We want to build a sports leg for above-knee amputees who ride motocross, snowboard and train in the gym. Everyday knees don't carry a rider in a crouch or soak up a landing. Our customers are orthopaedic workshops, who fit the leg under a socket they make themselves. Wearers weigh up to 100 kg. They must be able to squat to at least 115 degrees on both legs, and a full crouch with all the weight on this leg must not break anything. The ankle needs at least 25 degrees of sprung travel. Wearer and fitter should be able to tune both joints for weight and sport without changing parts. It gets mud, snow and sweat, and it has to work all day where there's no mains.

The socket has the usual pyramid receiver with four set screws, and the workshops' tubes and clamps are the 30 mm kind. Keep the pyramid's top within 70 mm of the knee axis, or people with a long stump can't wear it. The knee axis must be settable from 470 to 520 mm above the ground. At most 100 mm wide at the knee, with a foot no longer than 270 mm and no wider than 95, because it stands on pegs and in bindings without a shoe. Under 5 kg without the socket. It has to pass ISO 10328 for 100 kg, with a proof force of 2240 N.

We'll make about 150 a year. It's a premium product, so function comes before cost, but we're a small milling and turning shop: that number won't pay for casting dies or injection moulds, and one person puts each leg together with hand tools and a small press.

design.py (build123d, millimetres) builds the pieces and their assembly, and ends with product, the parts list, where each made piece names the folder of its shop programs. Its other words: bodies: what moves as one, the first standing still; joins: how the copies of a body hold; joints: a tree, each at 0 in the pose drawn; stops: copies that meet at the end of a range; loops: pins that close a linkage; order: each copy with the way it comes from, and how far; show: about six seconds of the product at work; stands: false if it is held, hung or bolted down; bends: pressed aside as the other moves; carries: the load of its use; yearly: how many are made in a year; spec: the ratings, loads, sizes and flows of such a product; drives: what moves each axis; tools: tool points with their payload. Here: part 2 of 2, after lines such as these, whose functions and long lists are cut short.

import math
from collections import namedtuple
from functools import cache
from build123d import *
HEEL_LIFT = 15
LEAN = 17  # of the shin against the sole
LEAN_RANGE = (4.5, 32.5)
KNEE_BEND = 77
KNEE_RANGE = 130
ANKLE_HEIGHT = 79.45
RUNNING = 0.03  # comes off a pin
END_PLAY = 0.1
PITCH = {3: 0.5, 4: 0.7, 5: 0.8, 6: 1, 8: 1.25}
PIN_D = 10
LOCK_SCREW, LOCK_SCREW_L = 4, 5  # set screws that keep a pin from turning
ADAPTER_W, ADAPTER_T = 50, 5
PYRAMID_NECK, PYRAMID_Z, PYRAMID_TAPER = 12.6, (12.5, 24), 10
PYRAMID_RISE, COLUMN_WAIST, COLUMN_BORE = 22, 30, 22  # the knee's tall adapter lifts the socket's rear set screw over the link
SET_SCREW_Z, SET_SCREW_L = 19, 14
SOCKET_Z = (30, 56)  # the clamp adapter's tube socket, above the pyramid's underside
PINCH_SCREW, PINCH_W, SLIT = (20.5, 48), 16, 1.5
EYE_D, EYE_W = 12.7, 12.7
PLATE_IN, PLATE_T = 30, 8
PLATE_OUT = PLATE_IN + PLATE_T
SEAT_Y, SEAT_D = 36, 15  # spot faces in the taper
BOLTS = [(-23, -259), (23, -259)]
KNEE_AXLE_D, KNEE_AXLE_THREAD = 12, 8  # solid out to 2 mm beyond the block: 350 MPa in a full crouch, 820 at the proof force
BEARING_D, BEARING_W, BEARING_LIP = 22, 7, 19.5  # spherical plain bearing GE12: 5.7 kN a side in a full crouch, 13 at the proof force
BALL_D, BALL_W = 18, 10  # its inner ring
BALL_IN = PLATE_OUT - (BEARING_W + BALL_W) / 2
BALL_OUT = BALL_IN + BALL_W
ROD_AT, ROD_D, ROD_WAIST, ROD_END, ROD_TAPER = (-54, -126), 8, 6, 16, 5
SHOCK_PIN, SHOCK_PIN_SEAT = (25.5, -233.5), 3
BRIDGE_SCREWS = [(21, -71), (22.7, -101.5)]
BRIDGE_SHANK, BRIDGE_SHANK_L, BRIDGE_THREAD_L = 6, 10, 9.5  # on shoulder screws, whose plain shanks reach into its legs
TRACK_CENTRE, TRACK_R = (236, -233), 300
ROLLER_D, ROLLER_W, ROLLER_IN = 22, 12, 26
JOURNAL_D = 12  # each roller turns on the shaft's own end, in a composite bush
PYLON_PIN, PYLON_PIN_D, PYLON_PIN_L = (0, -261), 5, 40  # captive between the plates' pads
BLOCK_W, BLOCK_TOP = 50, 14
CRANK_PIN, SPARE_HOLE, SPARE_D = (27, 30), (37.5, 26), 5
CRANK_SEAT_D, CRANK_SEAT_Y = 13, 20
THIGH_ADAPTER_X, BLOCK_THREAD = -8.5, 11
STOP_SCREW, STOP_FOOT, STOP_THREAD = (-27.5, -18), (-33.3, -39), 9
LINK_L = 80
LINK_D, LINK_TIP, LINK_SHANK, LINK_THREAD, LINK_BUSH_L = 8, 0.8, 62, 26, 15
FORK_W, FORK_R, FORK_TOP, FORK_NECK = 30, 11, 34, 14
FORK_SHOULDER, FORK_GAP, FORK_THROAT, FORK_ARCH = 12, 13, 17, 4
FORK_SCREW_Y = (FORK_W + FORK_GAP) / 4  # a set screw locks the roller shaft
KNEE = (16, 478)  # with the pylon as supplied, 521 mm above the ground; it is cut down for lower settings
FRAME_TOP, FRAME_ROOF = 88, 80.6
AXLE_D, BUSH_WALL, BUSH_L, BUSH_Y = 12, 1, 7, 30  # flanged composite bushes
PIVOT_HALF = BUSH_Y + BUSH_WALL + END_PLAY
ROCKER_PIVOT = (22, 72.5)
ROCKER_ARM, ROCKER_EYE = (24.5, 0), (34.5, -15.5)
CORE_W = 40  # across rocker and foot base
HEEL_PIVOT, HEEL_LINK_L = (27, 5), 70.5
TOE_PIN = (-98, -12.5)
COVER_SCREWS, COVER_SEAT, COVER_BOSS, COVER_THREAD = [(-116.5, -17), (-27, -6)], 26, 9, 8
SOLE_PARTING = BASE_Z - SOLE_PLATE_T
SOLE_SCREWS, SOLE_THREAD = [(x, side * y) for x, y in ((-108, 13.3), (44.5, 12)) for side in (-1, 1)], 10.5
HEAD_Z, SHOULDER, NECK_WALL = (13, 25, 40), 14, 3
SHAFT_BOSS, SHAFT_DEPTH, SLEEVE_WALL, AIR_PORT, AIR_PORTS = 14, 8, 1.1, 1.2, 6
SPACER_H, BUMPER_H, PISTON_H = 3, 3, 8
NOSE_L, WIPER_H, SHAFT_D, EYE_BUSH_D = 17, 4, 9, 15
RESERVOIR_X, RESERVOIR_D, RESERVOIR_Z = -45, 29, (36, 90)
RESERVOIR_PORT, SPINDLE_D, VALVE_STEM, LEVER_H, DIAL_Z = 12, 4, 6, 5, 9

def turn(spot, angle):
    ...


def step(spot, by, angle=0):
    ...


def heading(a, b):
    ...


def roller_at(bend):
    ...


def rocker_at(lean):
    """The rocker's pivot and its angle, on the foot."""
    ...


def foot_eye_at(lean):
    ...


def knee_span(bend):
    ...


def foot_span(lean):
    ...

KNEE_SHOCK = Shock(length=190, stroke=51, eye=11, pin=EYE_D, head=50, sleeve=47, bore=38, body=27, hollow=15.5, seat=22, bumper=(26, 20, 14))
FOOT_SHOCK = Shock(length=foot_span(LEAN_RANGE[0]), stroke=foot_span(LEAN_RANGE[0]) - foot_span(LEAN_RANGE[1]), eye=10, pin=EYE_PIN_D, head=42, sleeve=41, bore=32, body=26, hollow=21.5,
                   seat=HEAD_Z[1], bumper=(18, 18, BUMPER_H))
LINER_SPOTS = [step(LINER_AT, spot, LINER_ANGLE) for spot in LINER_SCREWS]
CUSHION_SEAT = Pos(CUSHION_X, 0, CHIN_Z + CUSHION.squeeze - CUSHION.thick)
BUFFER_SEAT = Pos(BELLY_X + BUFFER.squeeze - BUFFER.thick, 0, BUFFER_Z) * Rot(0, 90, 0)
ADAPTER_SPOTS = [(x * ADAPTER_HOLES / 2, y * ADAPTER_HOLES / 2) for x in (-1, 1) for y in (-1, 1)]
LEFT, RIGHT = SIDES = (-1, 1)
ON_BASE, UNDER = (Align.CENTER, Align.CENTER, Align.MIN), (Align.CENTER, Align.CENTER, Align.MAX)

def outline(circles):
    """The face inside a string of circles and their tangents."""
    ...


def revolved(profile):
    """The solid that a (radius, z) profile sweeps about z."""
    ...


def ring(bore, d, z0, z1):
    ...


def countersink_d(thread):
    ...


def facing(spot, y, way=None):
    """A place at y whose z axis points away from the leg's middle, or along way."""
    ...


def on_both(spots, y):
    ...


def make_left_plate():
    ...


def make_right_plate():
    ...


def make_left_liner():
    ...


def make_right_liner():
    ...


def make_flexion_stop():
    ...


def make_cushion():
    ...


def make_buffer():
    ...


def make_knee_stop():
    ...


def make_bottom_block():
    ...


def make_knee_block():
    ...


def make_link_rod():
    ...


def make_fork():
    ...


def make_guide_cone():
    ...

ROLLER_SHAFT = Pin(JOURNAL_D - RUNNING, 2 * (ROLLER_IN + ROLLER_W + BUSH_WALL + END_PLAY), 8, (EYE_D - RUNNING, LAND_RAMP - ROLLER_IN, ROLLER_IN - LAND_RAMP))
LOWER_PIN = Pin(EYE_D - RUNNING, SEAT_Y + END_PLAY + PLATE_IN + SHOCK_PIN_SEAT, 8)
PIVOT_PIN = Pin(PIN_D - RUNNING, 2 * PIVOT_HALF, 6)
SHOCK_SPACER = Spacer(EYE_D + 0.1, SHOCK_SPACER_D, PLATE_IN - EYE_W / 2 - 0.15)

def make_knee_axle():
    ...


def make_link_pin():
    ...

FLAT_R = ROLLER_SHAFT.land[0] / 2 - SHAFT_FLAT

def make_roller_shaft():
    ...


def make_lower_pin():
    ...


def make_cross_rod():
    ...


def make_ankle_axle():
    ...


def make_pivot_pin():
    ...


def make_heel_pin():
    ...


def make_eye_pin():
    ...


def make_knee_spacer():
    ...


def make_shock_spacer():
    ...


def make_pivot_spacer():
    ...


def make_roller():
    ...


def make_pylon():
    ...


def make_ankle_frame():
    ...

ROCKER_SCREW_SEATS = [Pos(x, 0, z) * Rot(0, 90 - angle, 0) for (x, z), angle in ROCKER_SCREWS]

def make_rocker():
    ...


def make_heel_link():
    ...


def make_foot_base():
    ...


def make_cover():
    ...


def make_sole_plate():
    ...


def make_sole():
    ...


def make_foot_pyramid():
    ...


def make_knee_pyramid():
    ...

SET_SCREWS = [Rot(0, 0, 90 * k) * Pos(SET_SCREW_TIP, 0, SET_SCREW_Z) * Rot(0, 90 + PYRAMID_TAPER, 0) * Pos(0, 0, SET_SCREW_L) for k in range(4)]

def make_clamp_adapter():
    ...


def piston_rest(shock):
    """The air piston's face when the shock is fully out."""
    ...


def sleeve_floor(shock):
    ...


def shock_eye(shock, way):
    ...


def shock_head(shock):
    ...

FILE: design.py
def air_sleeve(shock):
    start, top, floor = HEAD_Z[1] + SPACER_H, HEAD_Z[2], sleeve_floor(shock)
    bore, r, nose, guide, gland = shock.bore / 2, shock.sleeve / 2, shock.body / 2 + 4, shock.body / 2 + 0.05, shock.body / 2 + 2.5
    seams = [(r - 0.4 * depth, z + along) for z in (top + 8, floor - 9) for depth, along in ((0, -0.5), (1, 0), (0, 0.5))]
    with BuildPart() as can:
        add(revolved([(bore, start), (bore + NECK_WALL, start), (bore + NECK_WALL, top), (r - 0.8, top), (r - 0.8, top + 1.5), (r, top + 2.5), *seams, (r, floor - 3), (nose, floor + 5),
                      (nose, floor + NOSE_L - 1), (nose - 0.6, floor + NOSE_L), (gland, floor + NOSE_L), (gland, floor + NOSE_L - WIPER_H), (guide, floor + NOSE_L - WIPER_H), (guide, floor), (bore, floor)]))
        add(ring(shock.bore + 2 * SLEEVE_WALL, shock.sleeve - 2 * SLEEVE_WALL, top + 2.5, floor - 3), mode=Mode.SUBTRACT)
        with Locations((0, 0, start)), PolarLocations(bore + NECK_WALL / 2 + 0.3, AIR_PORTS):
            Cylinder(AIR_PORT / 2, top + 3 - start, align=ON_BASE, mode=Mode.SUBTRACT)
    return can.part


def damper_shaft(shock):
    """Hollow shaft with the damping piston, its shim stack and nut."""
    z, shaft, piston = piston_rest(shock) + PISTON_H + 2, SHAFT_D / 2, shock.body / 2 - 2.05
    return revolved([(1.5, shock.seat - SHAFT_DEPTH), (shaft, shock.seat - SHAFT_DEPTH), (shaft, z), (piston - 3, z), (piston - 3, z + 1), (piston, z + 1), (piston, z + 6), (piston - 2, z + 6), (piston - 2, z + 7),
                     (shaft, z + 7), (shaft, z + 11), (1.5, z + 11)])


def damper_body(shock):
    """Oil tube, with the air piston as its seal head."""
    face, r, piston, gland = piston_rest(shock) - shock.length, shock.body / 2, shock.bore / 2 - 0.1, SHAFT_D / 2 + 0.05
    with BuildPart() as body:
        add(revolved([(gland, face), (piston, face), (piston, face + 1.5), (piston - 2.5, face + 1.5), (piston - 2.5, face + PISTON_H - 1.5), (piston, face + PISTON_H - 1.5), (piston, face + PISTON_H),
                      (r, face + PISTON_H), (r, -SHOULDER - 2), (r - 2, -SHOULDER), (0, -SHOULDER), (0, -SHOULDER - 4), (r - 2, -SHOULDER - 4), (r - 2, face + PISTON_H), (gland, face + PISTON_H)]))
        add(shock_eye(shock, -1))
    return body.part


def air_seal(shock):
    face = piston_rest(shock) - shock.length
    return ring(shock.bore - 5.2, shock.bore, face + 1.5, face + PISTON_H - 1.5)


def volume_spacer(shock):
    return ring(SHAFT_D, shock.bore - 4, shock.seat, shock.seat + SPACER_H)


def bottom_ring(shock):
    (foot, tip, high), z = shock.bumper, shock.seat + SPACER_H
    return revolved([(SHAFT_D / 2, z), (foot / 2, z), (tip / 2, z + high), (SHAFT_D / 2, z + high)])


def top_ring(shock):
    return ring(shock.body + 2, shock.bore, sleeve_floor(shock) - BUMPER_H, sleeve_floor(shock))


def wiper(shock):
    z, r = sleeve_floor(shock) + NOSE_L, shock.body / 2
    return revolved([(r, z - WIPER_H), (r + 2.5, z - WIPER_H), (r + 2.5, z + WIPER_H / 2), (r + 0.8, z + WIPER_H), (r, z + WIPER_H)])


def eye_bush(shock):
    return ring(shock.pin, EYE_BUSH_D, -EYE_W / 2, EYE_W / 2)


KNEE_LEVER = Pos(RESERVOIR_X, 0, HEAD_Z[1] + 1 - LEVER_H) * Rot(0, 0, -42)
KNEE_KNOB = Pos(-14.5, 0, 5.5) * Rot(0, -90, 0)
KNEE_VALVE = facing((RESERVOIR_X + 7, RESERVOIR_Z[0] - 5), 12)  # in the middle of the plate's window with the knee straight


def make_knee_shock_head():
    z = RESERVOIR_Z[0]
    with BuildPart() as head:
        add(shock_head(KNEE_SHOCK))
        with BuildSketch(Plane.XY.offset(HEAD_Z[1] + 1)):  # oil bridge to the reservoir
            with Locations((RESERVOIR_X, 0)):
                Circle(RESERVOIR_D / 2 - 3)
                Rectangle(-RESERVOIR_X, 18, align=(Align.MIN, Align.CENTER))
            Circle(KNEE_SHOCK.head / 2 - 1, mode=Mode.SUBTRACT)
        extrude(amount=z - HEAD_Z[1] - 1)
        with Locations((RESERVOIR_X, 0, z)):
            Cylinder(RESERVOIR_PORT / 2, 3, align=ON_BASE)
        with Locations(KNEE_LEVER):
            Cylinder(SPINDLE_D / 2, LEVER_H, align=ON_BASE)
        with Locations(KNEE_KNOB):
            Cylinder(4.5, 5.5, align=UNDER)
            Cylinder(SPINDLE_D / 2, LEVER_H, align=ON_BASE)
        with Locations(KNEE_VALVE):
            Cylinder(4.2, VALVE_STEM, align=UNDER)
            Hole(VALVE_STEM / 2, VALVE_STEM)
    return head.part


def make_reservoir():
    (z0, z1), r = RESERVOIR_Z, RESERVOIR_D / 2
    return revolved([(RESERVOIR_PORT / 2, z0), (r - 1.5, z0), (r, z0 + 1.5), (r, z0 + 15), (r - 0.6, z0 + 16), (r - 0.6, z1 - 5), (r, z1 - 4), (r, z1), (r - 2.5, z1), (r - 2.5, z0 + 3), (RESERVOIR_PORT / 2, z0 + 3)])


def make_reservoir_cap():
    z, r = RESERVOIR_Z[1], RESERVOIR_D / 2
    return revolved([(0, z - 4), (r - 2.5, z - 4), (r - 2.5, z), (r - 1, z), (r - 1, z + 5), (r - 4, z + 8), (0, z + 8)])


def floating_piston(bore):
    """The cup that parts the oil from the nitrogen."""
    r = bore / 2
    return revolved([(0, 0), (r, 0), (r, 8), (r - 2, 8), (r - 2, 2.5), (0, 2.5)])


def compression_lever(reach):
    with BuildPart() as lever:
        extrude(outline([(0, 0, 8), (reach, 0, 2.5)]), LEVER_H)
        chamfer(lever.edges().filter_by(Plane.XY), 0.8)
        Hole(SPINDLE_D / 2)
    return lever.part


def rebound_knob():
    with BuildPart() as knob:
        add(revolved([(0, LEVER_H), (SPINDLE_D / 2, LEVER_H), (SPINDLE_D / 2, 0), (7, 0), (7, 6), (6, 7), (0, 7)]))
        with PolarLocations(7.8, 8):
            Cylinder(1.6, 7, align=ON_BASE, mode=Mode.SUBTRACT)
    return knob.part


def air_valve():
    """8V1 tyre valve with its cap."""
    return revolved([(0, -VALVE_STEM), (VALVE_STEM / 2, -VALVE_STEM), (VALVE_STEM / 2, 0), (3.8, 0), (3.8, 6), (4.5, 6), (4.5, 15), (3.5, 16), (0, 16)])


FOOT_VALVE = Pos(15.5, 12.7, 16) * Rot(0, 175, 0)
FOOT_DIAL = Pos(20, 0, DIAL_Z) * Rot(0, 90, 0)


def make_foot_shock_head():
    with BuildPart() as head:
        add(shock_head(FOOT_SHOCK))
        with Locations(FOOT_DIAL):
            Cylinder(6, 11.5, align=UNDER)
            Cylinder(SPINDLE_D / 2, 2 * LEVER_H, align=ON_BASE)
        with Locations(FOOT_VALVE):
            Cylinder(4.2, 9, align=UNDER)
            Hole(VALVE_STEM / 2, VALVE_STEM)
    return head.part


# Bought: bearings, bushes and fasteners

def make_bearing_inner():
    with BuildPart() as inner:
        with Locations((0, 0, BALL_W / 2)):
            Sphere(BALL_D / 2)
        add(ring(KNEE_AXLE_D, BEARING_D, 0, BALL_W), mode=Mode.INTERSECT)
    return inner.part


def make_bearing_outer():
    with BuildPart() as outer:
        Cylinder(BEARING_D / 2, BEARING_W, align=ON_BASE)
        with Locations((0, 0, BEARING_W / 2)):
            Sphere((BALL_D + RUNNING) / 2, mode=Mode.SUBTRACT)
    return outer.part


def flanged_bush(bore, length=BUSH_L):
    r, flange = bore / 2, bore / 2 + 4
    with BuildPart() as bush:
        add(revolved([(r, BUSH_WALL - length), (r + BUSH_WALL - 0.2, BUSH_WALL - length), (r + BUSH_WALL, BUSH_WALL - length + 0.6), (r + BUSH_WALL, 0), (flange, 0), (flange, BUSH_WALL), (r, BUSH_WALL)]))
        circles = bush.edges().filter_by(GeomType.CIRCLE).group_by(Axis.Z)
        fillet([level.sort_by(SortBy.RADIUS)[0] for level in circles[-2:]], 0.9 * BUSH_WALL)  # the bend, inside and out
    return bush.part


def make_pylon_pin():
    wall, slot = 1, 0.6  # ISO 8752
    with BuildPart() as pin:
        Cylinder(PYLON_PIN_D / 2, PYLON_PIN_L)
        chamfer(pin.edges().filter_by(GeomType.CIRCLE), wall / 2)
        Cylinder(PYLON_PIN_D / 2 - wall, PYLON_PIN_L, mode=Mode.SUBTRACT)
        Box(PYLON_PIN_D, slot, PYLON_PIN_L, align=(Align.MIN, Align.CENTER, Align.CENTER), mode=Mode.SUBTRACT)
    return pin.part


def make_link_bush():
    lead = 0.6 * math.tan(math.radians(20))
    with BuildPart() as bush:
        Cylinder(PIN_D / 2 + BUSH_WALL, LINK_BUSH_L, align=ON_BASE)
        chamfer(bush.edges().filter_by(GeomType.CIRCLE), 0.6, lead, reference=bush.faces().filter_by(GeomType.CYLINDER)[0])
        Cylinder(PIN_D / 2, 3 * LINK_BUSH_L, mode=Mode.SUBTRACT)
        chamfer(bush.edges().filter_by(GeomType.CIRCLE).filter_by(lambda e: abs(e.radius - PIN_D / 2) < 0.01), 0.2 * BUSH_WALL)
        with Locations((0, -PIN_D / 2 - BUSH_WALL, 0)):
            Box(0.2, PIN_D + 2 * BUSH_WALL, 3 * LINK_BUSH_L, mode=Mode.SUBTRACT)  # the joint
    return bush.part


BUTTON_HEAD = {4: (7.6, 2.2), 5: (9.5, 2.75), 6: (10.5, 3.3), 8: (14, 4.4)}  # ISO 7380
SCREW_FLANGE = {5: (11.8, 1), 8: (17.8, 1.5)}  # ISO 7380-2
KEY = {3: 2, 4: 2.5, 5: 3, 6: 4, 8: 5}


def socket_screw(head, d, length, key, depth):
    """A shank down from z = 0 under a revolved head, with a hexagon socket in its top."""
    top = head.bounding_box().max.Z
    with BuildPart() as screw:
        add(revolved([(0, 0), (0, -length), (0.4 * d, -length), (d / 2, 0.1 * d - length), (d / 2, 0)]))
        add(head)
        with BuildSketch(Plane.XY.offset(top)):
            RegularPolygon(key / 2, 6, major_radius=False)
        extrude(amount=-depth, mode=Mode.SUBTRACT)
    return screw.part


@cache
def button_screw(d, length):
    across, high = BUTTON_HEAD[d]
    with BuildPart() as head:
        with BuildSketch(Plane.XZ):
            with BuildLine():
                Polyline((0.62 * KEY[d], high), (0, high), (0, 0), (across / 2, 0), (across / 2, 0.15 * high))
                RadiusArc((0.62 * KEY[d], high), (across / 2, 0.15 * high), 0.58 * across)
            make_face()
        revolve(axis=Axis.Z)
    return socket_screw(head.part, d, length, KEY[d], 0.6 * high)


@cache
def flanged_screw(d, length):
    across, high = SCREW_FLANGE[d]
    with BuildPart() as screw:
        add(button_screw(d, length))
        add(ring(d, across, 0, high))
    return screw.part


def make_shoulder_screw():
    with BuildPart() as screw:
        add(button_screw(5, BRIDGE_SHANK_L + BRIDGE_THREAD_L))
        r = (BRIDGE_SHANK - RUNNING) / 2
        add(revolved([(0, 0), (0, -BRIDGE_SHANK_L), (r - 0.2, -BRIDGE_SHANK_L), (r, 0.2 - BRIDGE_SHANK_L), (r, 0)]))
    return screw.part


@cache
def countersunk_screw(d, length):
    r = countersink_d(d) / 2
    return socket_screw(revolved([(0, 0), (0, -r), (r, 0)]), d, length, KEY[d], 0.4 * d)


def make_pinch_screw():
    return socket_screw(revolved([(0, 0), (4.25, 0), (4.25, 4.5), (3.85, 5), (0, 5)]), 5, PINCH_W, 4, 2.7)


def set_screw(d, length):
    return socket_screw(revolved([(0, 0), (0, -1), (d / 2, -1), (d / 2, 0)]), d, length, d / 2, 0.5 * d)


def make_lock_nut():
    with BuildPart() as nut:
        with BuildSketch():
            RegularPolygon(6.5, 6, major_radius=False, rotation=30)
        extrude(amount=4)
        add(revolved([(4, 0), (6.5, 0), (7.6, 0.8), (7.6, 3.2), (6.5, 4), (4, 4)]), mode=Mode.INTERSECT)
    return nut.part


# Where the links stand

def link(spot, angle=0):
    return Pos(spot[0], 0, spot[1]) * Rot(0, -angle, 0)


def aimed(spot, target):
    """A frame at spot whose z axis points at target."""
    return link(spot, heading(spot, target) - 90)


ROLLER, FOOT_EYE = roller_at(KNEE_BEND), foot_eye_at(LEAN)
FOOT = link((0, ANKLE_HEIGHT), HEEL_LIFT)
ANKLE = FOOT * link((0, 0), LEAN)
SHIN = ANKLE * link(KNEE)
THIGH = SHIN * link((0, 0), -KNEE_BEND)
LINK = SHIN * aimed(ROLLER, turn(CRANK_PIN, -KNEE_BEND))
ROCKER = FOOT * link(*rocker_at(LEAN))
HEEL_LINK = FOOT * aimed(HEEL_PIVOT, step(rocker_at(LEAN)[0], ROCKER_ARM, rocker_at(LEAN)[1]))
KNEE_HEAD = SHIN * aimed(SHOCK_PIN, ROLLER)
KNEE_BODY = KNEE_HEAD * Pos(0, 0, knee_span(KNEE_BEND))
FOOT_HEAD = FOOT * aimed(FOOT_EYE, TOE_PIN) * Rot(0, 0, 180)
FOOT_BODY = FOOT_HEAD * Pos(0, 0, foot_span(LEAN))
THIGH_ADAPTER = THIGH * Pos(THIGH_ADAPTER_X, 0, BLOCK_TOP)
FOOT_ADAPTER = ANKLE * Pos(KNEE[0], 0, FRAME_TOP)
FORK_SCREW = Pos(0, FORK_SCREW_Y, -FLAT_R - LOCK_SCREW_L) * Rot(180, 0, 0)
ACROSS = Rot(-90, 0, 0)
AXIS = (0, 0)
PIVOTS = [ANKLE * link(ROCKER_PIVOT), FOOT * link(HEEL_PIVOT), ROCKER * link(ROCKER_ARM)]
EYES = [FOOT * link(TOE_PIN), ROCKER * link(ROCKER_EYE)]


def pairs(frames, y, piece, spots=(AXIS,)):
    """A left and a right copy at each spot of each frame, facing outward."""
    return [frame * place * piece for frame in frames for place in on_both(spots, y)]


if __name__ == "__main__":
    heel_link, pivot_pin, eye_pin = make_heel_link(), make_pivot_pin(), make_eye_pin()
    m8_set_screw, knee_bush, foot_bush = set_screw(8, SET_SCREW_L), eye_bush(KNEE_SHOCK), eye_bush(FOOT_SHOCK)
    m6_washer, large_washer, lock_screw = ring(6.4, 12, 0, 1.6), ring(6.4, 18, 0, 1.6), set_screw(LOCK_SCREW, LOCK_SCREW_L)
    assembly = Compound(children=[
        FOOT * make_foot_base(),  # Foot base-1
        FOOT * make_sole(),  # Sole-1
        FOOT * make_sole_plate(),  # Sole plate-1
        *[FOOT * Pos(x, y, SOLE_PARTING) * Rot(180, 0, 0) * button_screw(5, 12) for x, y in SOLE_SCREWS],  # Sole screw
        FOOT * make_cover(),  # Cover-1
        *pairs([FOOT], COVER_SEAT, button_screw(4, 12), COVER_SCREWS),  # Cover screw
        ANKLE * make_ankle_frame(),  # Ankle frame-1
        FOOT * ACROSS * make_ankle_axle(),  # Ankle axle-1
        *pairs([ANKLE], BUSH_Y, flanged_bush(AXLE_D)),  # Axle bush
        *pairs([FOOT], PIVOT_HALF, ring(8.4, 24, 0, 2)),  # Axle washer
        *pairs([FOOT], PIVOT_HALF + 2, button_screw(8, 12)),  # Axle screw
        ROCKER * make_rocker(),  # Rocker-1
        HEEL_LINK * Pos(0, 0, HEEL_LINK_L) * Rot(180, 0, 0) * heel_link,  # Heel link-1
        HEEL_LINK * heel_link,  # Heel link-2
        *[pivot * ACROSS * pivot_pin for pivot in PIVOTS[::2]],  # Pivot pin
        *[ROCKER * place * Pos(0, 0, PIVOT_PIN.d / 2 + LOCK_SCREW_L) * lock_screw for place in ROCKER_SCREW_SEATS],  # Rocker screw
        PIVOTS[1] * ACROSS * make_heel_pin(),  # Heel pin-1
        *pairs(PIVOTS[1:], CORE_W / 2, make_pivot_spacer()),  # Pivot spacer
        *pairs(PIVOTS, BUSH_Y, flanged_bush(PIN_D)),  # Pivot bush
        *pairs(PIVOTS, PIVOT_HALF, large_washer),  # Pivot washer
        *pairs(PIVOTS, PIVOT_HALF + 1.6, button_screw(6, 12)),  # Pivot screw
        *[eye * ACROSS * eye_pin for eye in EYES],  # Eye pin
        *pairs(EYES, CORE_W / 2, flanged_screw(5, 10)),  # Eye screw
        FOOT_HEAD * make_foot_shock_head(),  # Foot shock head-1
        FOOT_HEAD * air_sleeve(FOOT_SHOCK),  # Foot shock sleeve-1
        FOOT_HEAD * damper_shaft(FOOT_SHOCK),  # Foot shock shaft-1
        FOOT_HEAD * volume_spacer(FOOT_SHOCK),  # Foot shock spacer-1
        FOOT_HEAD * bottom_ring(FOOT_SHOCK),  # Foot shock bottom ring-1
        FOOT_HEAD * top_ring(FOOT_SHOCK),  # Foot shock top ring-1
        FOOT_HEAD * wiper(FOOT_SHOCK),  # Foot shock wiper-1
        FOOT_HEAD * FOOT_DIAL * Rot(0, 0, -125) * compression_lever(22),  # Foot shock lever-1
        FOOT_HEAD * FOOT_DIAL * Pos(0, 0, LEVER_H) * rebound_knob(),  # Foot shock knob-1
        FOOT_HEAD * FOOT_VALVE * air_valve(),  # Foot shock valve-1
        FOOT_BODY * damper_body(FOOT_SHOCK),  # Foot shock body-1
        FOOT_BODY * air_seal(FOOT_SHOCK),  # Foot shock seal-1
        FOOT_BODY * Pos(0, 0, -SHOULDER - 20) * floating_piston(FOOT_SHOCK.body - 4),  # Foot shock floating piston-1
        *[end * ACROSS * foot_bush for end in (FOOT_HEAD, FOOT_BODY)],  # Foot shock bush
        FOOT_ADAPTER * make_foot_pyramid(),  # Pyramid adapter-1
        *[FOOT_ADAPTER * Pos(x, y, ADAPTER_T) * countersunk_screw(6, 12) for x, y in ADAPTER_SPOTS],  # Foot adapter screw
        FOOT_ADAPTER * make_clamp_adapter(),  # Clamp adapter-1
        *[FOOT_ADAPTER * place * m8_set_screw for place in SET_SCREWS],  # Set screw
        FOOT_ADAPTER * facing(PINCH_SCREW, -PINCH_W / 2) * make_pinch_screw(),  # Pinch screw-1
        FOOT_ADAPTER * Pos(0, 0, SOCKET_Z[0]) * make_pylon(),  # Pylon-1
        SHIN * make_bottom_block(),  # Bottom block-1
        SHIN * link(PYLON_PIN) * ACROSS * make_pylon_pin(),  # Pylon pin-1
        SHIN * make_left_plate(),  # Left plate-1
        SHIN * make_right_plate(),  # Right plate-1
        *[SHIN * facing(spot, -SEAT_Y) * button_screw(8, 70) for spot in BOLTS],  # Cross bolt
        SHIN * make_left_liner(),  # Left liner-1
        SHIN * make_right_liner(),  # Right liner-1
        *pairs([SHIN], PLATE_OUT, countersunk_screw(3, 12), LINER_SPOTS),  # Liner screw
        SHIN * link(ROD_AT) * ACROSS * make_cross_rod(),  # Cross rod-1
        SHIN * make_knee_stop(),  # Knee stop-1
        SHIN * CUSHION_SEAT * make_cushion(),  # Cushion-1
        SHIN * BUFFER_SEAT * make_buffer(),  # Buffer-1
        *pairs([SHIN], PLATE_OUT, button_screw(5, 12), [STOP_SCREW]),  # Stop screw
        SHIN * make_flexion_stop(),  # Flexion stop-1
        *pairs([SHIN], PLATE_OUT, make_shoulder_screw(), BRIDGE_SCREWS),  # Shoulder screw
        *pairs([SHIN], PLATE_OUT, button_screw(5, 16), [ROD_AT]),  # Frame screw
        SHIN * facing(SHOCK_PIN, PLATE_IN + SHOCK_PIN_SEAT - LOWER_PIN.length / 2, RIGHT) * make_lower_pin(),  # Lower pin-1
        *pairs([SHIN], PLATE_IN - SHOCK_SPACER.length, make_shock_spacer(), [SHOCK_PIN]),  # Shock spacer
        *[SHIN * facing(SHOCK_PIN, y) * button_screw(8, 12) for y in (-SEAT_Y - END_PLAY, SEAT_Y)],  # Lower pin screw
        *pairs([SHIN], PLATE_OUT - BEARING_W, make_bearing_outer()),  # Knee bearing outer
        *pairs([THIGH], BALL_IN, make_bearing_inner()),  # Knee bearing inner
        THIGH * make_knee_block(),  # Knee block-1
        THIGH * ACROSS * make_knee_axle(),  # Knee axle-1
        *pairs([THIGH], BLOCK_W / 2, make_knee_spacer()),  # Knee spacer
        *pairs([THIGH], BALL_OUT, large_washer),  # Knee axle washer
        *pairs([THIGH], BALL_OUT + 1.6, button_screw(6, 8)),  # Knee axle screw
        THIGH * link(CRANK_PIN) * ACROSS * make_link_pin(),  # Link pin-1
        *pairs([THIGH], CRANK_SEAT_Y, m6_washer, [CRANK_PIN]),  # Knee washer
        *pairs([THIGH], CRANK_SEAT_Y + 1.6, button_screw(6, 12), [CRANK_PIN]),  # Knee screw
        THIGH_ADAPTER * make_knee_pyramid(),  # Knee pyramid-1
        *[THIGH_ADAPTER * Pos(x, y, ADAPTER_T) * countersunk_screw(6, 14) for x, y in ADAPTER_SPOTS],  # Knee adapter screw
        LINK * Pos(0, 0, LINK_L) * make_link_rod(),  # Link rod-1
        LINK * Pos(0, -LINK_BUSH_L / 2, LINK_L) * ACROSS * make_link_bush(),  # Link bush-1

        LINK * Pos(0, 0, FORK_TOP) * make_lock_nut(),  # Lock nut-1
        LINK * make_fork(),  # Fork-1
        LINK * ACROSS * make_roller_shaft(),  # Roller shaft-1
        LINK * FORK_SCREW * lock_screw,  # Fork screw-1
        *pairs([LINK], FORK_W / 2 + END_PLAY / 2, make_guide_cone()),  # Guide cone
        *pairs([LINK], ROLLER_IN, make_roller()),  # Roller
        *pairs([LINK], ROLLER_IN + ROLLER_W, flanged_bush(JOURNAL_D, ROLLER_W)),  # Roller bush
        *pairs([LINK], ROLLER_SHAFT.length / 2, flanged_screw(8, 12)),  # Roller screw
        KNEE_HEAD * make_knee_shock_head(),  # Knee shock head-1
        KNEE_HEAD * air_sleeve(KNEE_SHOCK),  # Knee shock sleeve-1
        KNEE_HEAD * damper_shaft(KNEE_SHOCK),  # Knee shock shaft-1
        KNEE_HEAD * volume_spacer(KNEE_SHOCK),  # Knee shock spacer-1
        KNEE_HEAD * bottom_ring(KNEE_SHOCK),  # Knee shock bottom ring-1
        KNEE_HEAD * top_ring(KNEE_SHOCK),  # Knee shock top ring-1
        KNEE_HEAD * wiper(KNEE_SHOCK),  # Knee shock wiper-1
        KNEE_HEAD * Pos(RESERVOIR_X, 0, 0) * make_reservoir(),  # Knee shock reservoir-1
        KNEE_HEAD * Pos(RESERVOIR_X, 0, 0) * make_reservoir_cap(),  # Knee shock cap-1
        KNEE_HEAD * Pos(RESERVOIR_X, 0, RESERVOIR_Z[0] + 22) * floating_piston(RESERVOIR_D - 5),  # Knee shock floating piston-1
        KNEE_HEAD * KNEE_LEVER * compression_lever(27),  # Knee shock lever-1
        KNEE_HEAD * KNEE_KNOB * rebound_knob(),  # Knee shock knob-1
        KNEE_HEAD * KNEE_VALVE * air_valve(),  # Knee shock valve-1
        KNEE_BODY * damper_body(KNEE_SHOCK),  # Knee shock body-1
        KNEE_BODY * air_seal(KNEE_SHOCK),  # Knee shock seal-1
        *[end * ACROSS * knee_bush for end in (KNEE_HEAD, KNEE_BODY)],  # Knee shock bush
    ])


# The product

def both(name, first=1):
    return [f"{name}-{first}", f"{name}-{first + 1}"]


def every(name, count):
    return [f"{name}-{k + 1}" for k in range(count)]


def one(*names):
    return [f"{name}-1" for name in names]


def point(frame, spot=AXIS):
    return list((frame * link(spot)).position)


def way(frame, x=0, z=1):
    return list((frame * Pos(x, 0, z)).position - frame.position)


def made(folder, material, finish):
    return {"folder": folder, "material": material, "finish": finish}


def steel(size, finish="stainless steel"):
    return {"bought": size, "material": "stainless steel 304", "finish": finish}


def bush(size, grams):
    return {"bought": size, "material": "mild steel strip with sintered bronze and PTFE lining", "finish": "tin-plated steel", "grams": grams}


def thread(male, d, start, end):
    return {"male": male, "d": d, "pitch": PITCH[d], "from": list(start), "to": list(end)}


def flanged(d, length):
    return {**steel(f"flanged button screw ISO 7380-2, M{d} x {length}, stainless"), "threads": [thread(True, d, (0, 0, 0), (0, 0, -length))]}


def shock_pieces(joint, shock, bought, parts):
    pieces = {f"{joint} shock {part}": {"bought": bought, "material": material, "finish": finish} for part, (material, finish) in parts.items()}
    sleeve_thread = {"male": False, "d": shock.bore + 2 * NECK_WALL, "pitch": 1, "from": [0, 0, HEAD_Z[2]], "to": [0, 0, HEAD_Z[1] + SPACER_H]}
    pieces[f"{joint} shock head"]["threads"] = [sleeve_thread]  # the air sleeve screws into the head
    pieces[f"{joint} shock sleeve"]["threads"] = [{**sleeve_thread, "male": True}]
    return pieces


def shock_side(joint, parts):
    return [f"{joint} shock {part}-1" for part in parts]


def hinge(name, on, moves, at, **more):
    return {"name": name, "type": "hinge", "on": on, "moves": moves, "at": at, "axis": [0, 1, 0], **more}


def put(copies, source, travel):
    return {"put": copies if isinstance(copies, list) else [copies], "from": source, "travel": travel}


def from_both_sides(name, travel, first=1, count=1):
    """Two steps: the left copies from the left, the right ones from the right."""
    return [put([f"{name}-{first + k + 2 * n}" for n in range(count)], [0, side, 0], travel) for k, side in enumerate(SIDES)]


def shin_side(k, name):
    """A side plate with its liner."""
    return {"group": f"{name} side", "steps": [
        {"put": [f"{name} plate-1"]},
        put(f"{name} liner-1", [0, -SIDES[k], 0], 20),
        put([f"Liner screw-{k + 1 + 2 * n}" for n in range(4)], [0, SIDES[k], 0], 20)]}


def knee_bearing(k):
    return put([f"Knee bearing outer-{k + 1}", f"Knee bearing inner-{k + 1}"], [0, SIDES[k], 0], 15)


HARD, SOFT, PIN_STEEL, ACETAL = "aluminium 7075-T6", "aluminium 6061-T6", "stainless steel 420", "acetal (POM)"
TOUGH_STEEL = "stainless steel 420"  # bought hardened and tempered to 34 HRC
CUSHION_RUBBER = "rubber NBR"
BLACK, RED, GREY, BRIGHT = "#141414 anodised aluminium", "#7d1216 anodised aluminium", "#3d3d3b blackened steel", "stainless steel"
BLUE, BRONZE, DULL = "#1560b0 anodised aluminium", "#a9824e anodised aluminium", "#6e7070 stainless steel"
HEAD_PARTS = {"head": (SOFT, BLACK), "sleeve": (SOFT, "#4f4229 anodised aluminium"), "shaft": ("steel C45", "chrome"), "spacer": ("PA6", "orange plastic"),
              "bottom ring": ("rubber NBR", "black rubber"), "top ring": ("rubber NBR", "black rubber"), "wiper": ("rubber NBR", "black rubber"),
              "lever": (SOFT, BLUE), "knob": (SOFT, "#c02a1e anodised aluminium"), "valve": (SOFT, BLACK)}
RESERVOIR_PARTS = {"reservoir": (SOFT, "#2a2a2a anodised aluminium"), "cap": (SOFT, BLUE)}
TALL_BUMPER = {"bottom ring": ("foam", "tan plastic")}  # microcellular polyurethane: 0.8 kN at half its height
BODY_PARTS = {"body": (HARD, BRONZE), "seal": ("rubber NBR", "black rubber")}
FLOATING = {"floating piston": (SOFT, "aluminium")}
SHOCK_PARTS = {**HEAD_PARTS, **BODY_PARTS, **FLOATING, "bush": ("phosphor bronze", "bronze")}
KNEE_HEAD_SIDE = shock_side("Knee", {**HEAD_PARTS, **RESERVOIR_PARTS, **FLOATING}) + ["Knee shock bush-1"]
KNEE_BODY_SIDE = shock_side("Knee", BODY_PARTS) + ["Knee shock bush-2"]
FOOT_HEAD_SIDE = shock_side("Foot", HEAD_PARTS) + ["Foot shock bush-1"]
FOOT_BODY_SIDE = shock_side("Foot", {**BODY_PARTS, **FLOATING}) + ["Foot shock bush-2"]
SHOCK_FITS = [("shaft", "head"), ("lever", "head"), ("knob", "head"), ("valve", "head"), ("spacer", "shaft"), ("bottom ring", "shaft"), ("top ring", "sleeve"), ("wiper", "sleeve")]
BEARING_NAME = "spherical plain bearing GE12, stainless, PTFE lined, 12 x 22 x 10"
FROM_LEFT, FROM_RIGHT = [0, -1, 0], [0, 1, 0]
UP_SHIN = way(SHIN)

product = {
    "name": "Above-knee sports prosthesis with air-sprung knee and foot",
    "yearly": 150,
    "pieces": {
        "Left plate": made("left_plate", HARD, BLACK),
        "Right plate": made("right_plate", HARD, BLACK),
        "Left liner": made("left_liner", TOUGH_STEEL, GREY),
        "Right liner": made("right_liner", TOUGH_STEEL, GREY),
        "Flexion stop": made("flexion_stop", SOFT, "#262829 anodised aluminium"),
        "Knee stop": made("knee_stop", HARD, BLACK),
        "Cushion": made("cushion", CUSHION_RUBBER, "black rubber"),
        "Buffer": made("buffer", CUSHION_RUBBER, "black rubber"),
        "Bottom block": made("bottom_block", HARD, BLACK),
        "Knee block": made("knee_block", HARD, BLACK),
        "Fork": {**made("fork", HARD, BLACK), "threads": [thread(False, LINK_D, (0, 0, FORK_TOP), (0, 0, FORK_THROAT))]},
        "Link rod": {**made("link_rod", TOUGH_STEEL, BRIGHT), "threads": [thread(True, LINK_D, (0, 0, -LINK_SHANK), (0, 0, LINK_THREAD - LINK_SHANK))]},
        "Guide cone": made("guide_cone", ACETAL, "#4a4c4c plastic"),
        "Roller": made("roller", PIN_STEEL, BRIGHT),
        "Knee axle": made("knee_axle", PIN_STEEL, BRIGHT),
        "Link pin": made("link_pin", PIN_STEEL, BRIGHT),
        "Roller shaft": made("roller_shaft", PIN_STEEL, BRIGHT),
        "Lower pin": made("lower_pin", PIN_STEEL, BRIGHT),
        "Cross rod": made("cross_rod", "stainless steel 303", BRIGHT),
        "Knee spacer": made("knee_spacer", "stainless steel 303", BRIGHT),
        "Shock spacer": made("shock_spacer", ACETAL, "dark grey plastic"),
        "Pylon": made("pylon", HARD, "aluminium"),
        "Ankle frame": made("ankle_frame", HARD, RED),
        "Rocker": made("rocker", HARD, BLACK),
        "Heel link": made("heel_link", HARD, BLACK),
        "Foot base": made("foot_base", HARD, RED),
        "Ankle axle": made("ankle_axle", PIN_STEEL, BRIGHT),
        "Pivot pin": made("pivot_pin", PIN_STEEL, BRIGHT),
        "Heel pin": made("heel_pin", PIN_STEEL, BRIGHT),
        "Eye pin": made("eye_pin", PIN_STEEL, BRIGHT),
        "Pivot spacer": made("pivot_spacer", ACETAL, "dark grey plastic"),
        "Cover": made("cover", "PA12", "#1b1c1c plastic"),
        "Sole": made("sole", "rubber NR", "#343634 rubber"),
        "Sole plate": made("sole_plate", HARD, "aluminium"),
        **shock_pieces("Knee", KNEE_SHOCK, "bicycle air shock with reservoir (gas spring and damper), 190 x 51, 17 bar", {**SHOCK_PARTS, **RESERVOIR_PARTS, **TALL_BUMPER}),
        **shock_pieces("Foot", FOOT_SHOCK, "bicycle air shock (gas spring and damper), 165 x 38 with a 3 mm travel spacer, 17 bar", SHOCK_PARTS),
        "Pyramid adapter": {"bought": "prosthetic four-hole pyramid adapter, titanium, ISO 10328, 125 kg", "material": "titanium grade 2", "finish": "polished stainless steel"},
        "Knee pyramid": {"bought": "prosthetic four-hole pyramid adapter, 22 mm raised, titanium, ISO 10328, 125 kg", "material": "titanium grade 2", "finish": DULL},
        "Clamp adapter": {"bought": "prosthetic tube clamp adapter 30 mm with pyramid receiver, titanium, ISO 10328, 125 kg", "material": "titanium grade 2", "finish": "polished stainless steel",
                          "threads": [thread(False, 8, (place * Pos(0, 0, -1)).position, (place * Pos(0, 0, -8)).position) for place in SET_SCREWS]
                          + [thread(False, 5, (PINCH_SCREW[0], SLIT / 2, PINCH_SCREW[1]), (PINCH_SCREW[0], PINCH_W / 2, PINCH_SCREW[1]))]},
        "Knee bearing inner": {"bought": BEARING_NAME, "material": PIN_STEEL, "finish": "chrome"},
        "Knee bearing outer": {"bought": BEARING_NAME, "material": PIN_STEEL, "finish": DULL},
        "Roller bush": bush("flanged composite bush 12 x 14 x 12, flange 20", 4.88),
        "Axle bush": bush("flanged composite bush 12 x 14 x 7, flange 20", 3.35),
        "Pivot bush": bush("flanged composite bush 10 x 12 x 7, flange 18", 2.87),
        "Link bush": bush("wrapped composite bush 10 x 12 x 15", 3.89),
        "Axle washer": steel("large washer ISO7093 M8, 24 x 2, stainless", DULL),
        "Pivot washer": steel("large washer ISO7093 M6, 18 x 1.6, stainless", DULL),
        "Knee axle washer": steel("large washer ISO7093 M6, 18 x 1.6, stainless", DULL),
        "Knee washer": steel("ISO7089 M6"),
        "Lock nut": steel("ISO4035 M8"),
        "Pylon pin": {"bought": "slotted spring pin ISO 8752 5 x 40, heavy duty, stainless", "material": "stainless spring steel 301", "finish": BRIGHT},
        # All screws go in with medium threadlocker; the stainless ones are A2-70.
        "Cover screw": steel("ISO7380 M4x12"),
        "Eye screw": flanged(5, 10),
        "Sole screw": steel("ISO7380 M5x12"),
        "Stop screw": steel("ISO7380 M5x12"),
        "Frame screw": steel("ISO7380 M5x16"),
        "Shoulder screw": {**steel("button-head shoulder screw 6 x 10, M5, stainless"), "threads": [thread(True, 5, (0, 0, -BRIDGE_SHANK_L), (0, 0, -BRIDGE_SHANK_L - BRIDGE_THREAD_L))]},
        "Knee axle screw": steel("ISO7380 M6x8"),
        "Pivot screw": steel("ISO7380 M6x12"),
        "Knee screw": steel("ISO7380 M6x12"),
        "Axle screw": steel("ISO7380 M8x12"),
        "Lower pin screw": steel("ISO7380 M8x12"),
        "Roller screw": flanged(8, 12),  # it only keeps the roller on its journal
        "Cross bolt": steel("ISO7380 M8x70"),
        "Liner screw": steel("ISO10642 M3x12"),
        "Foot adapter screw": steel("ISO10642 M6x12"),
        "Knee adapter screw": steel("ISO10642 M6x14"),
        "Pinch screw": steel("ISO4762 M5x16"),
        "Set screw": steel("ISO4026 M8x14"),
        "Fork screw": steel("ISO4026 M4x5"),
        "Rocker screw": steel("ISO4026 M4x5"),
    },
    # Each pin is fast in one link, by its pressed land, its end screws or a set screw, so that only bushes wear
    "bodies": {
        "foot": one("Foot base"),
        "shin": one("Ankle frame", "Pyramid adapter", "Clamp adapter", "Pinch screw", "Pylon", "Pylon pin", "Bottom block", "Left plate", "Right plate", "Left liner", "Right liner")
        + one("Knee stop", "Cushion", "Buffer", "Flexion stop", "Cross rod", "Lower pin") + both("Axle bush") + both("Pivot bush") + every("Foot adapter screw", 4)
        + every("Set screw", 4) + both("Cross bolt") + every("Liner screw", 8) + both("Stop screw") + every("Shoulder screw", 4) + both("Frame screw")
        + both("Shock spacer") + both("Lower pin screw") + both("Knee bearing outer"),
        "thigh": one("Knee block", "Knee axle", "Link pin", "Knee pyramid") + both("Knee bearing inner") + both("Knee spacer") + both("Knee axle washer") + both("Knee axle screw")
        + both("Knee washer") + both("Knee screw") + every("Knee adapter screw", 4),
        "link": one("Link rod", "Link bush", "Lock nut", "Fork", "Roller shaft", "Fork screw") + both("Guide cone") + both("Roller screw"),
        "rollers": both("Roller") + both("Roller bush"),
        "knee shock head": KNEE_HEAD_SIDE,
        "knee shock body": KNEE_BODY_SIDE,
        "rocker": ["Rocker-1", "Eye pin-2"] + both("Pivot pin") + both("Rocker screw") + both("Eye screw", 3) + both("Pivot spacer", 3)
        + [copy for name in ("Pivot washer", "Pivot screw") for copy in both(name) + both(name, 5)],
        "left heel link": ["Heel link-1", "Pivot bush-3", "Pivot bush-5"],
        "right heel link": ["Heel link-2", "Pivot bush-4", "Pivot bush-6"],
        "foot shock body": FOOT_BODY_SIDE,
        "foot shock head": FOOT_HEAD_SIDE,
    },
    "joins": [
        ["Sole-1", "Sole plate-1", "overmould"],
        *[[copy, "Knee stop-1", "glue"] for copy in one("Cushion", "Buffer")],
        *[[f"{side} liner-1", f"{side} plate-1", "press"] for side in ("Left", "Right")],
        *[[copy, "Foot base-1", "press"] for copy in one("Ankle axle", "Heel pin")],
        ["Pylon-1", "Clamp adapter-1", "clamp"],
        *[[copy, "Bottom block-1", "press"] for copy in one("Pylon", "Pylon pin")],
        *[shock_side(joint, pair) + ["press"] for joint in ("Knee", "Foot") for pair in SHOCK_FITS],
        *[shock_side("Knee", (part, "reservoir")) + ["press"] for part in ("head", "cap", "floating piston")],
        shock_side("Foot", ("floating piston", "body")) + ["press"],
        ["Knee bearing outer-1", "Left plate-1", "press"],
        ["Knee bearing outer-2", "Right plate-1", "press"],
        # Wrapped bushes come about 0.05 oversize for their H7 seats, and are drawn as fitted
        ["Link bush-1", "Link rod-1", "press"],
        *[[f"Roller bush-{k}", f"Roller-{k}", "press"] for k in (1, 2)],
        *[[copy, "Ankle frame-1", "press"] for copy in both("Axle bush") + both("Pivot bush")],
        *[[f"Pivot bush-{3 + k}", f"Heel link-{1 + k % 2}", "press"] for k in range(4)],
    ],
    "joints": [
        hinge("ankle", "foot", "shin", point(FOOT), axis=[0, -1, 0], range=[lean - LEAN for lean in LEAN_RANGE], holds_by="load"),
        hinge("knee", "shin", "thigh", point(SHIN), range=[-KNEE_BEND, KNEE_RANGE - KNEE_BEND], holds_by="load"),
        hinge("link", "thigh", "link", point(THIGH, CRANK_PIN)),
        hinge("track", "shin", "rollers", point(SHIN, TRACK_CENTRE)),
        hinge("knee shock swing", "shin", "knee shock head", point(KNEE_HEAD)),
        {"name": "knee shock stroke", "type": "slide", "on": "knee shock head", "moves": "knee shock body", "at": point(KNEE_BODY), "axis": way(KNEE_HEAD)},
        hinge("rocker", "shin", "rocker", point(ROCKER)),
        hinge("left heel link", "foot", "left heel link", point(HEEL_LINK)),
        hinge("right heel link", "foot", "right heel link", point(HEEL_LINK)),
        hinge("foot shock swing", "foot", "foot shock body", point(FOOT_BODY)),
        {"name": "foot shock stroke", "type": "slide", "on": "foot shock body", "moves": "foot shock head", "at": point(FOOT_HEAD), "axis": way(FOOT_HEAD)},
    ],
    "loops": [
        {"between": ["rollers", "link"], "at": point(LINK), "axis": [0, 1, 0]},
        {"between": ["knee shock body", "link"], "at": point(LINK), "axis": [0, 1, 0]},
        {"between": ["left heel link", "rocker"], "at": point(ROCKER, ROCKER_ARM), "axis": [0, 1, 0]},
        {"between": ["right heel link", "rocker"], "at": point(ROCKER, ROCKER_ARM), "axis": [0, 1, 0]},
        {"between": ["foot shock head", "rocker"], "at": point(FOOT_HEAD), "axis": [0, 1, 0]},
    ],
    "stops": [
        {"joint": "knee", "at": -KNEE_BEND, "between": ["Knee block-1", "Cushion-1"]},
        {"joint": "knee", "at": KNEE_RANGE - KNEE_BEND, "between": ["Knee block-1", "Buffer-1"]},
        {"joint": "ankle", "at": LEAN_RANGE[0] - LEAN, "between": one("Foot shock body", "Foot shock top ring")},
        {"joint": "ankle", "at": LEAN_RANGE[1] - LEAN, "between": one("Foot shock body", "Foot shock bottom ring")},
    ],
    "bends": [one("Cushion", "Knee block"), one("Buffer", "Knee block"), one("Knee shock bottom ring", "Knee shock body")],
    "order": [
        {"put": ["Foot base-1"]},
        put("Heel pin-1", FROM_LEFT, 60),
        put(FOOT_HEAD_SIDE + FOOT_BODY_SIDE, way(FOOT), 80),
        put("Eye pin-1", FROM_LEFT, 50),
        {"group": "rocker", "steps": [{"put": ["Rocker-1"]}, put("Pivot pin-2", FROM_LEFT, 60), put("Rocker screw-2", way(ROCKER * ROCKER_SCREW_SEATS[1]), 15)]},
        {"group": "ankle", "steps": [
            {"put": ["Ankle frame-1"]},
            put("Pyramid adapter-1", UP_SHIN, 20),
            put(every("Foot adapter screw", 4), UP_SHIN, 20),
            put("@rocker", way(ROCKER, 1, -0.7), 45),
            put("Pivot pin-1", FROM_LEFT, 75),
            put("Rocker screw-1", way(ROCKER * ROCKER_SCREW_SEATS[0]), 45),
            *from_both_sides("Pivot bush", 15)]},
        put("@ankle", UP_SHIN, 130),
        put("Ankle axle-1", FROM_LEFT, 75),
        *from_both_sides("Axle bush", 15),
        put("Eye pin-2", FROM_LEFT, 50),
        *from_both_sides("Eye screw", 20, count=2),
        *from_both_sides("Pivot spacer", 20, count=2),
        *[{"group": f"heel link {k + 1}", "steps": [{"put": [f"Heel link-{k + 1}"]}, put([f"Pivot bush-{k + 3}", f"Pivot bush-{k + 5}"], [0, side, 0], 15)]} for k, side in enumerate(SIDES)],
        put("@heel link 1", FROM_LEFT, 20),
        put("@heel link 2", FROM_RIGHT, 20),
        *from_both_sides("Axle washer", 10),
        *from_both_sides("Pivot washer", 10, count=3),
        *from_both_sides("Axle screw", 25),
        *from_both_sides("Pivot screw", 20, count=3),
        put("Cover-1", way(FOOT, -0.7, 0.7), 110),
        *from_both_sides("Cover screw", 20, count=2),
        {"group": "sole", "steps": [{"put": ["Sole plate-1"]}, put("Sole-1", way(FOOT, 0, -1), 30)]},
        put("@sole", way(FOOT, 0, -1), 70),
        put(every("Sole screw", 4), way(FOOT, 0, -1), 35),
        put("Clamp adapter-1", UP_SHIN, 30),
        *[put(f"Set screw-{k + 1}", way(FOOT_ADAPTER * place), 20) for k, place in enumerate(SET_SCREWS)],
        {"group": "thigh", "steps": [
            {"put": ["Knee block-1"]},
            put("Knee pyramid-1", way(THIGH), 40),
            put(every("Knee adapter screw", 4), way(THIGH), 30)]},
        {"group": "linkage", "steps": [
            {"put": ["Link rod-1"]},
            put("Link bush-1", FROM_RIGHT, 25),
            put("Lock nut-1", way(LINK, 0, -1), 30),
            put("Fork-1", way(LINK, 0, -1), 30),
            put("@thigh", way(THIGH, -1, 0), 70),
            put("Link pin-1", FROM_LEFT, 55),
            *from_both_sides("Knee washer", 10),
            *from_both_sides("Knee screw", 20),
            put(KNEE_HEAD_SIDE + KNEE_BODY_SIDE, way(KNEE_HEAD, 0, -1), 40),
            put("Roller shaft-1", FROM_LEFT, 60),
            put("Fork screw-1", way(LINK, 0, -1), 15),
            *from_both_sides("Guide cone", 20),
            put("Knee axle-1", FROM_LEFT, 85),
            *from_both_sides("Knee spacer", 20)]},
        shin_side(0, "Left"),
        shin_side(1, "Right"),
        {"group": "knee stop", "steps": [{"put": ["Knee stop-1"]}, put("Cushion-1", way(SHIN * CUSHION_SEAT), 10), put("Buffer-1", way(SHIN * BUFFER_SEAT), 15)]},
        {"group": "pylon", "steps": [{"put": ["Bottom block-1"]}, put("Pylon-1", way(SHIN, 0, -1), 35), put("Pylon pin-1", FROM_LEFT, 55)]},
        *[{"group": f"roller {k + 1}", "steps": [{"put": [f"Roller-{k + 1}"]}, put(f"Roller bush-{k + 1}", [0, side, 0], 15)]} for k, side in enumerate(SIDES)],
        # The cross pieces stand on pilots of the right plate before the left one goes on. The flexion stop slides in from behind, as it does for the fitter
        {"group": "knee", "steps": [
            {"put": ["@Right side"]},
            knee_bearing(1),
            put("@knee stop", FROM_LEFT, 30),
            put("@pylon", FROM_LEFT, 30),
            put(one("Cross rod", "Lower pin"), FROM_LEFT, 30),
            put(["Stop screw-2", "Lower pin screw-2", "Frame screw-2"], FROM_RIGHT, 25),
            put("Shock spacer-2", FROM_LEFT, 75),
            put("@linkage", FROM_LEFT, 90),
            put("Shock spacer-1", FROM_LEFT, 35),
            put("@Left side", FROM_LEFT, 30),
            knee_bearing(0),
            put(both("Cross bolt"), FROM_LEFT, 80),
            put(["Stop screw-1", "Lower pin screw-1", "Frame screw-1"], FROM_LEFT, 25),
            put("Flexion stop-1", way(SHIN, 1, 0), 40),
            *from_both_sides("Shoulder screw", 30, count=2),
            *from_both_sides("Knee axle washer", 10),
            *from_both_sides("Knee axle screw", 20),
            put("@roller 1", FROM_LEFT, 25),
            put("@roller 2", FROM_RIGHT, 25),
            *from_both_sides("Roller screw", 20)]},
        put("@knee", UP_SHIN, 40),
        put("Pinch screw-1", FROM_LEFT, 20),
    ],
    "show": [
        {"move": {"knee": -KNEE_BEND, "ankle": LEAN_RANGE[0] - LEAN}, "seconds": 1.5},
        {"move": {"knee": KNEE_RANGE - KNEE_BEND, "ankle": LEAN_RANGE[1] - LEAN}, "seconds": 2},
        {"move": {"knee": -55, "ankle": -10}, "seconds": 1.5},
        {"move": {"knee": 0, "ankle": 0}, "seconds": 1},
    ],
    "drives": [],
    "stands": False,
    "tools": [{"on": "Knee pyramid-1", "at": point(THIGH_ADAPTER, (0, PYRAMID_RISE + PYRAMID_Z[1])), "payload_kg": 100}],
    "carries": [{"on": ["Knee pyramid-1"], "newtons": 1000}],
    "spec": {
        "grams": 4210,
        "loads": [
            {"on": "Knee pyramid-1", "newtons": 2240, "way": [0, 0, -1]},  # ISO 10328 proof force for 100 kg
            {"joint": "knee", "newton_metres": 360},  # 1000 N in a full crouch: from 17 bar the shock gives 105 there (145 in a fast stroke), the buffer the rest
            {"joint": "ankle", "newton_metres": 450},  # a fast full stroke from 17 bar; a slow one gives 330
            *[{"in": f"{joint} shock sleeve-1", "bar": 17} for joint in ("Knee", "Foot")],
        ],
    },
}
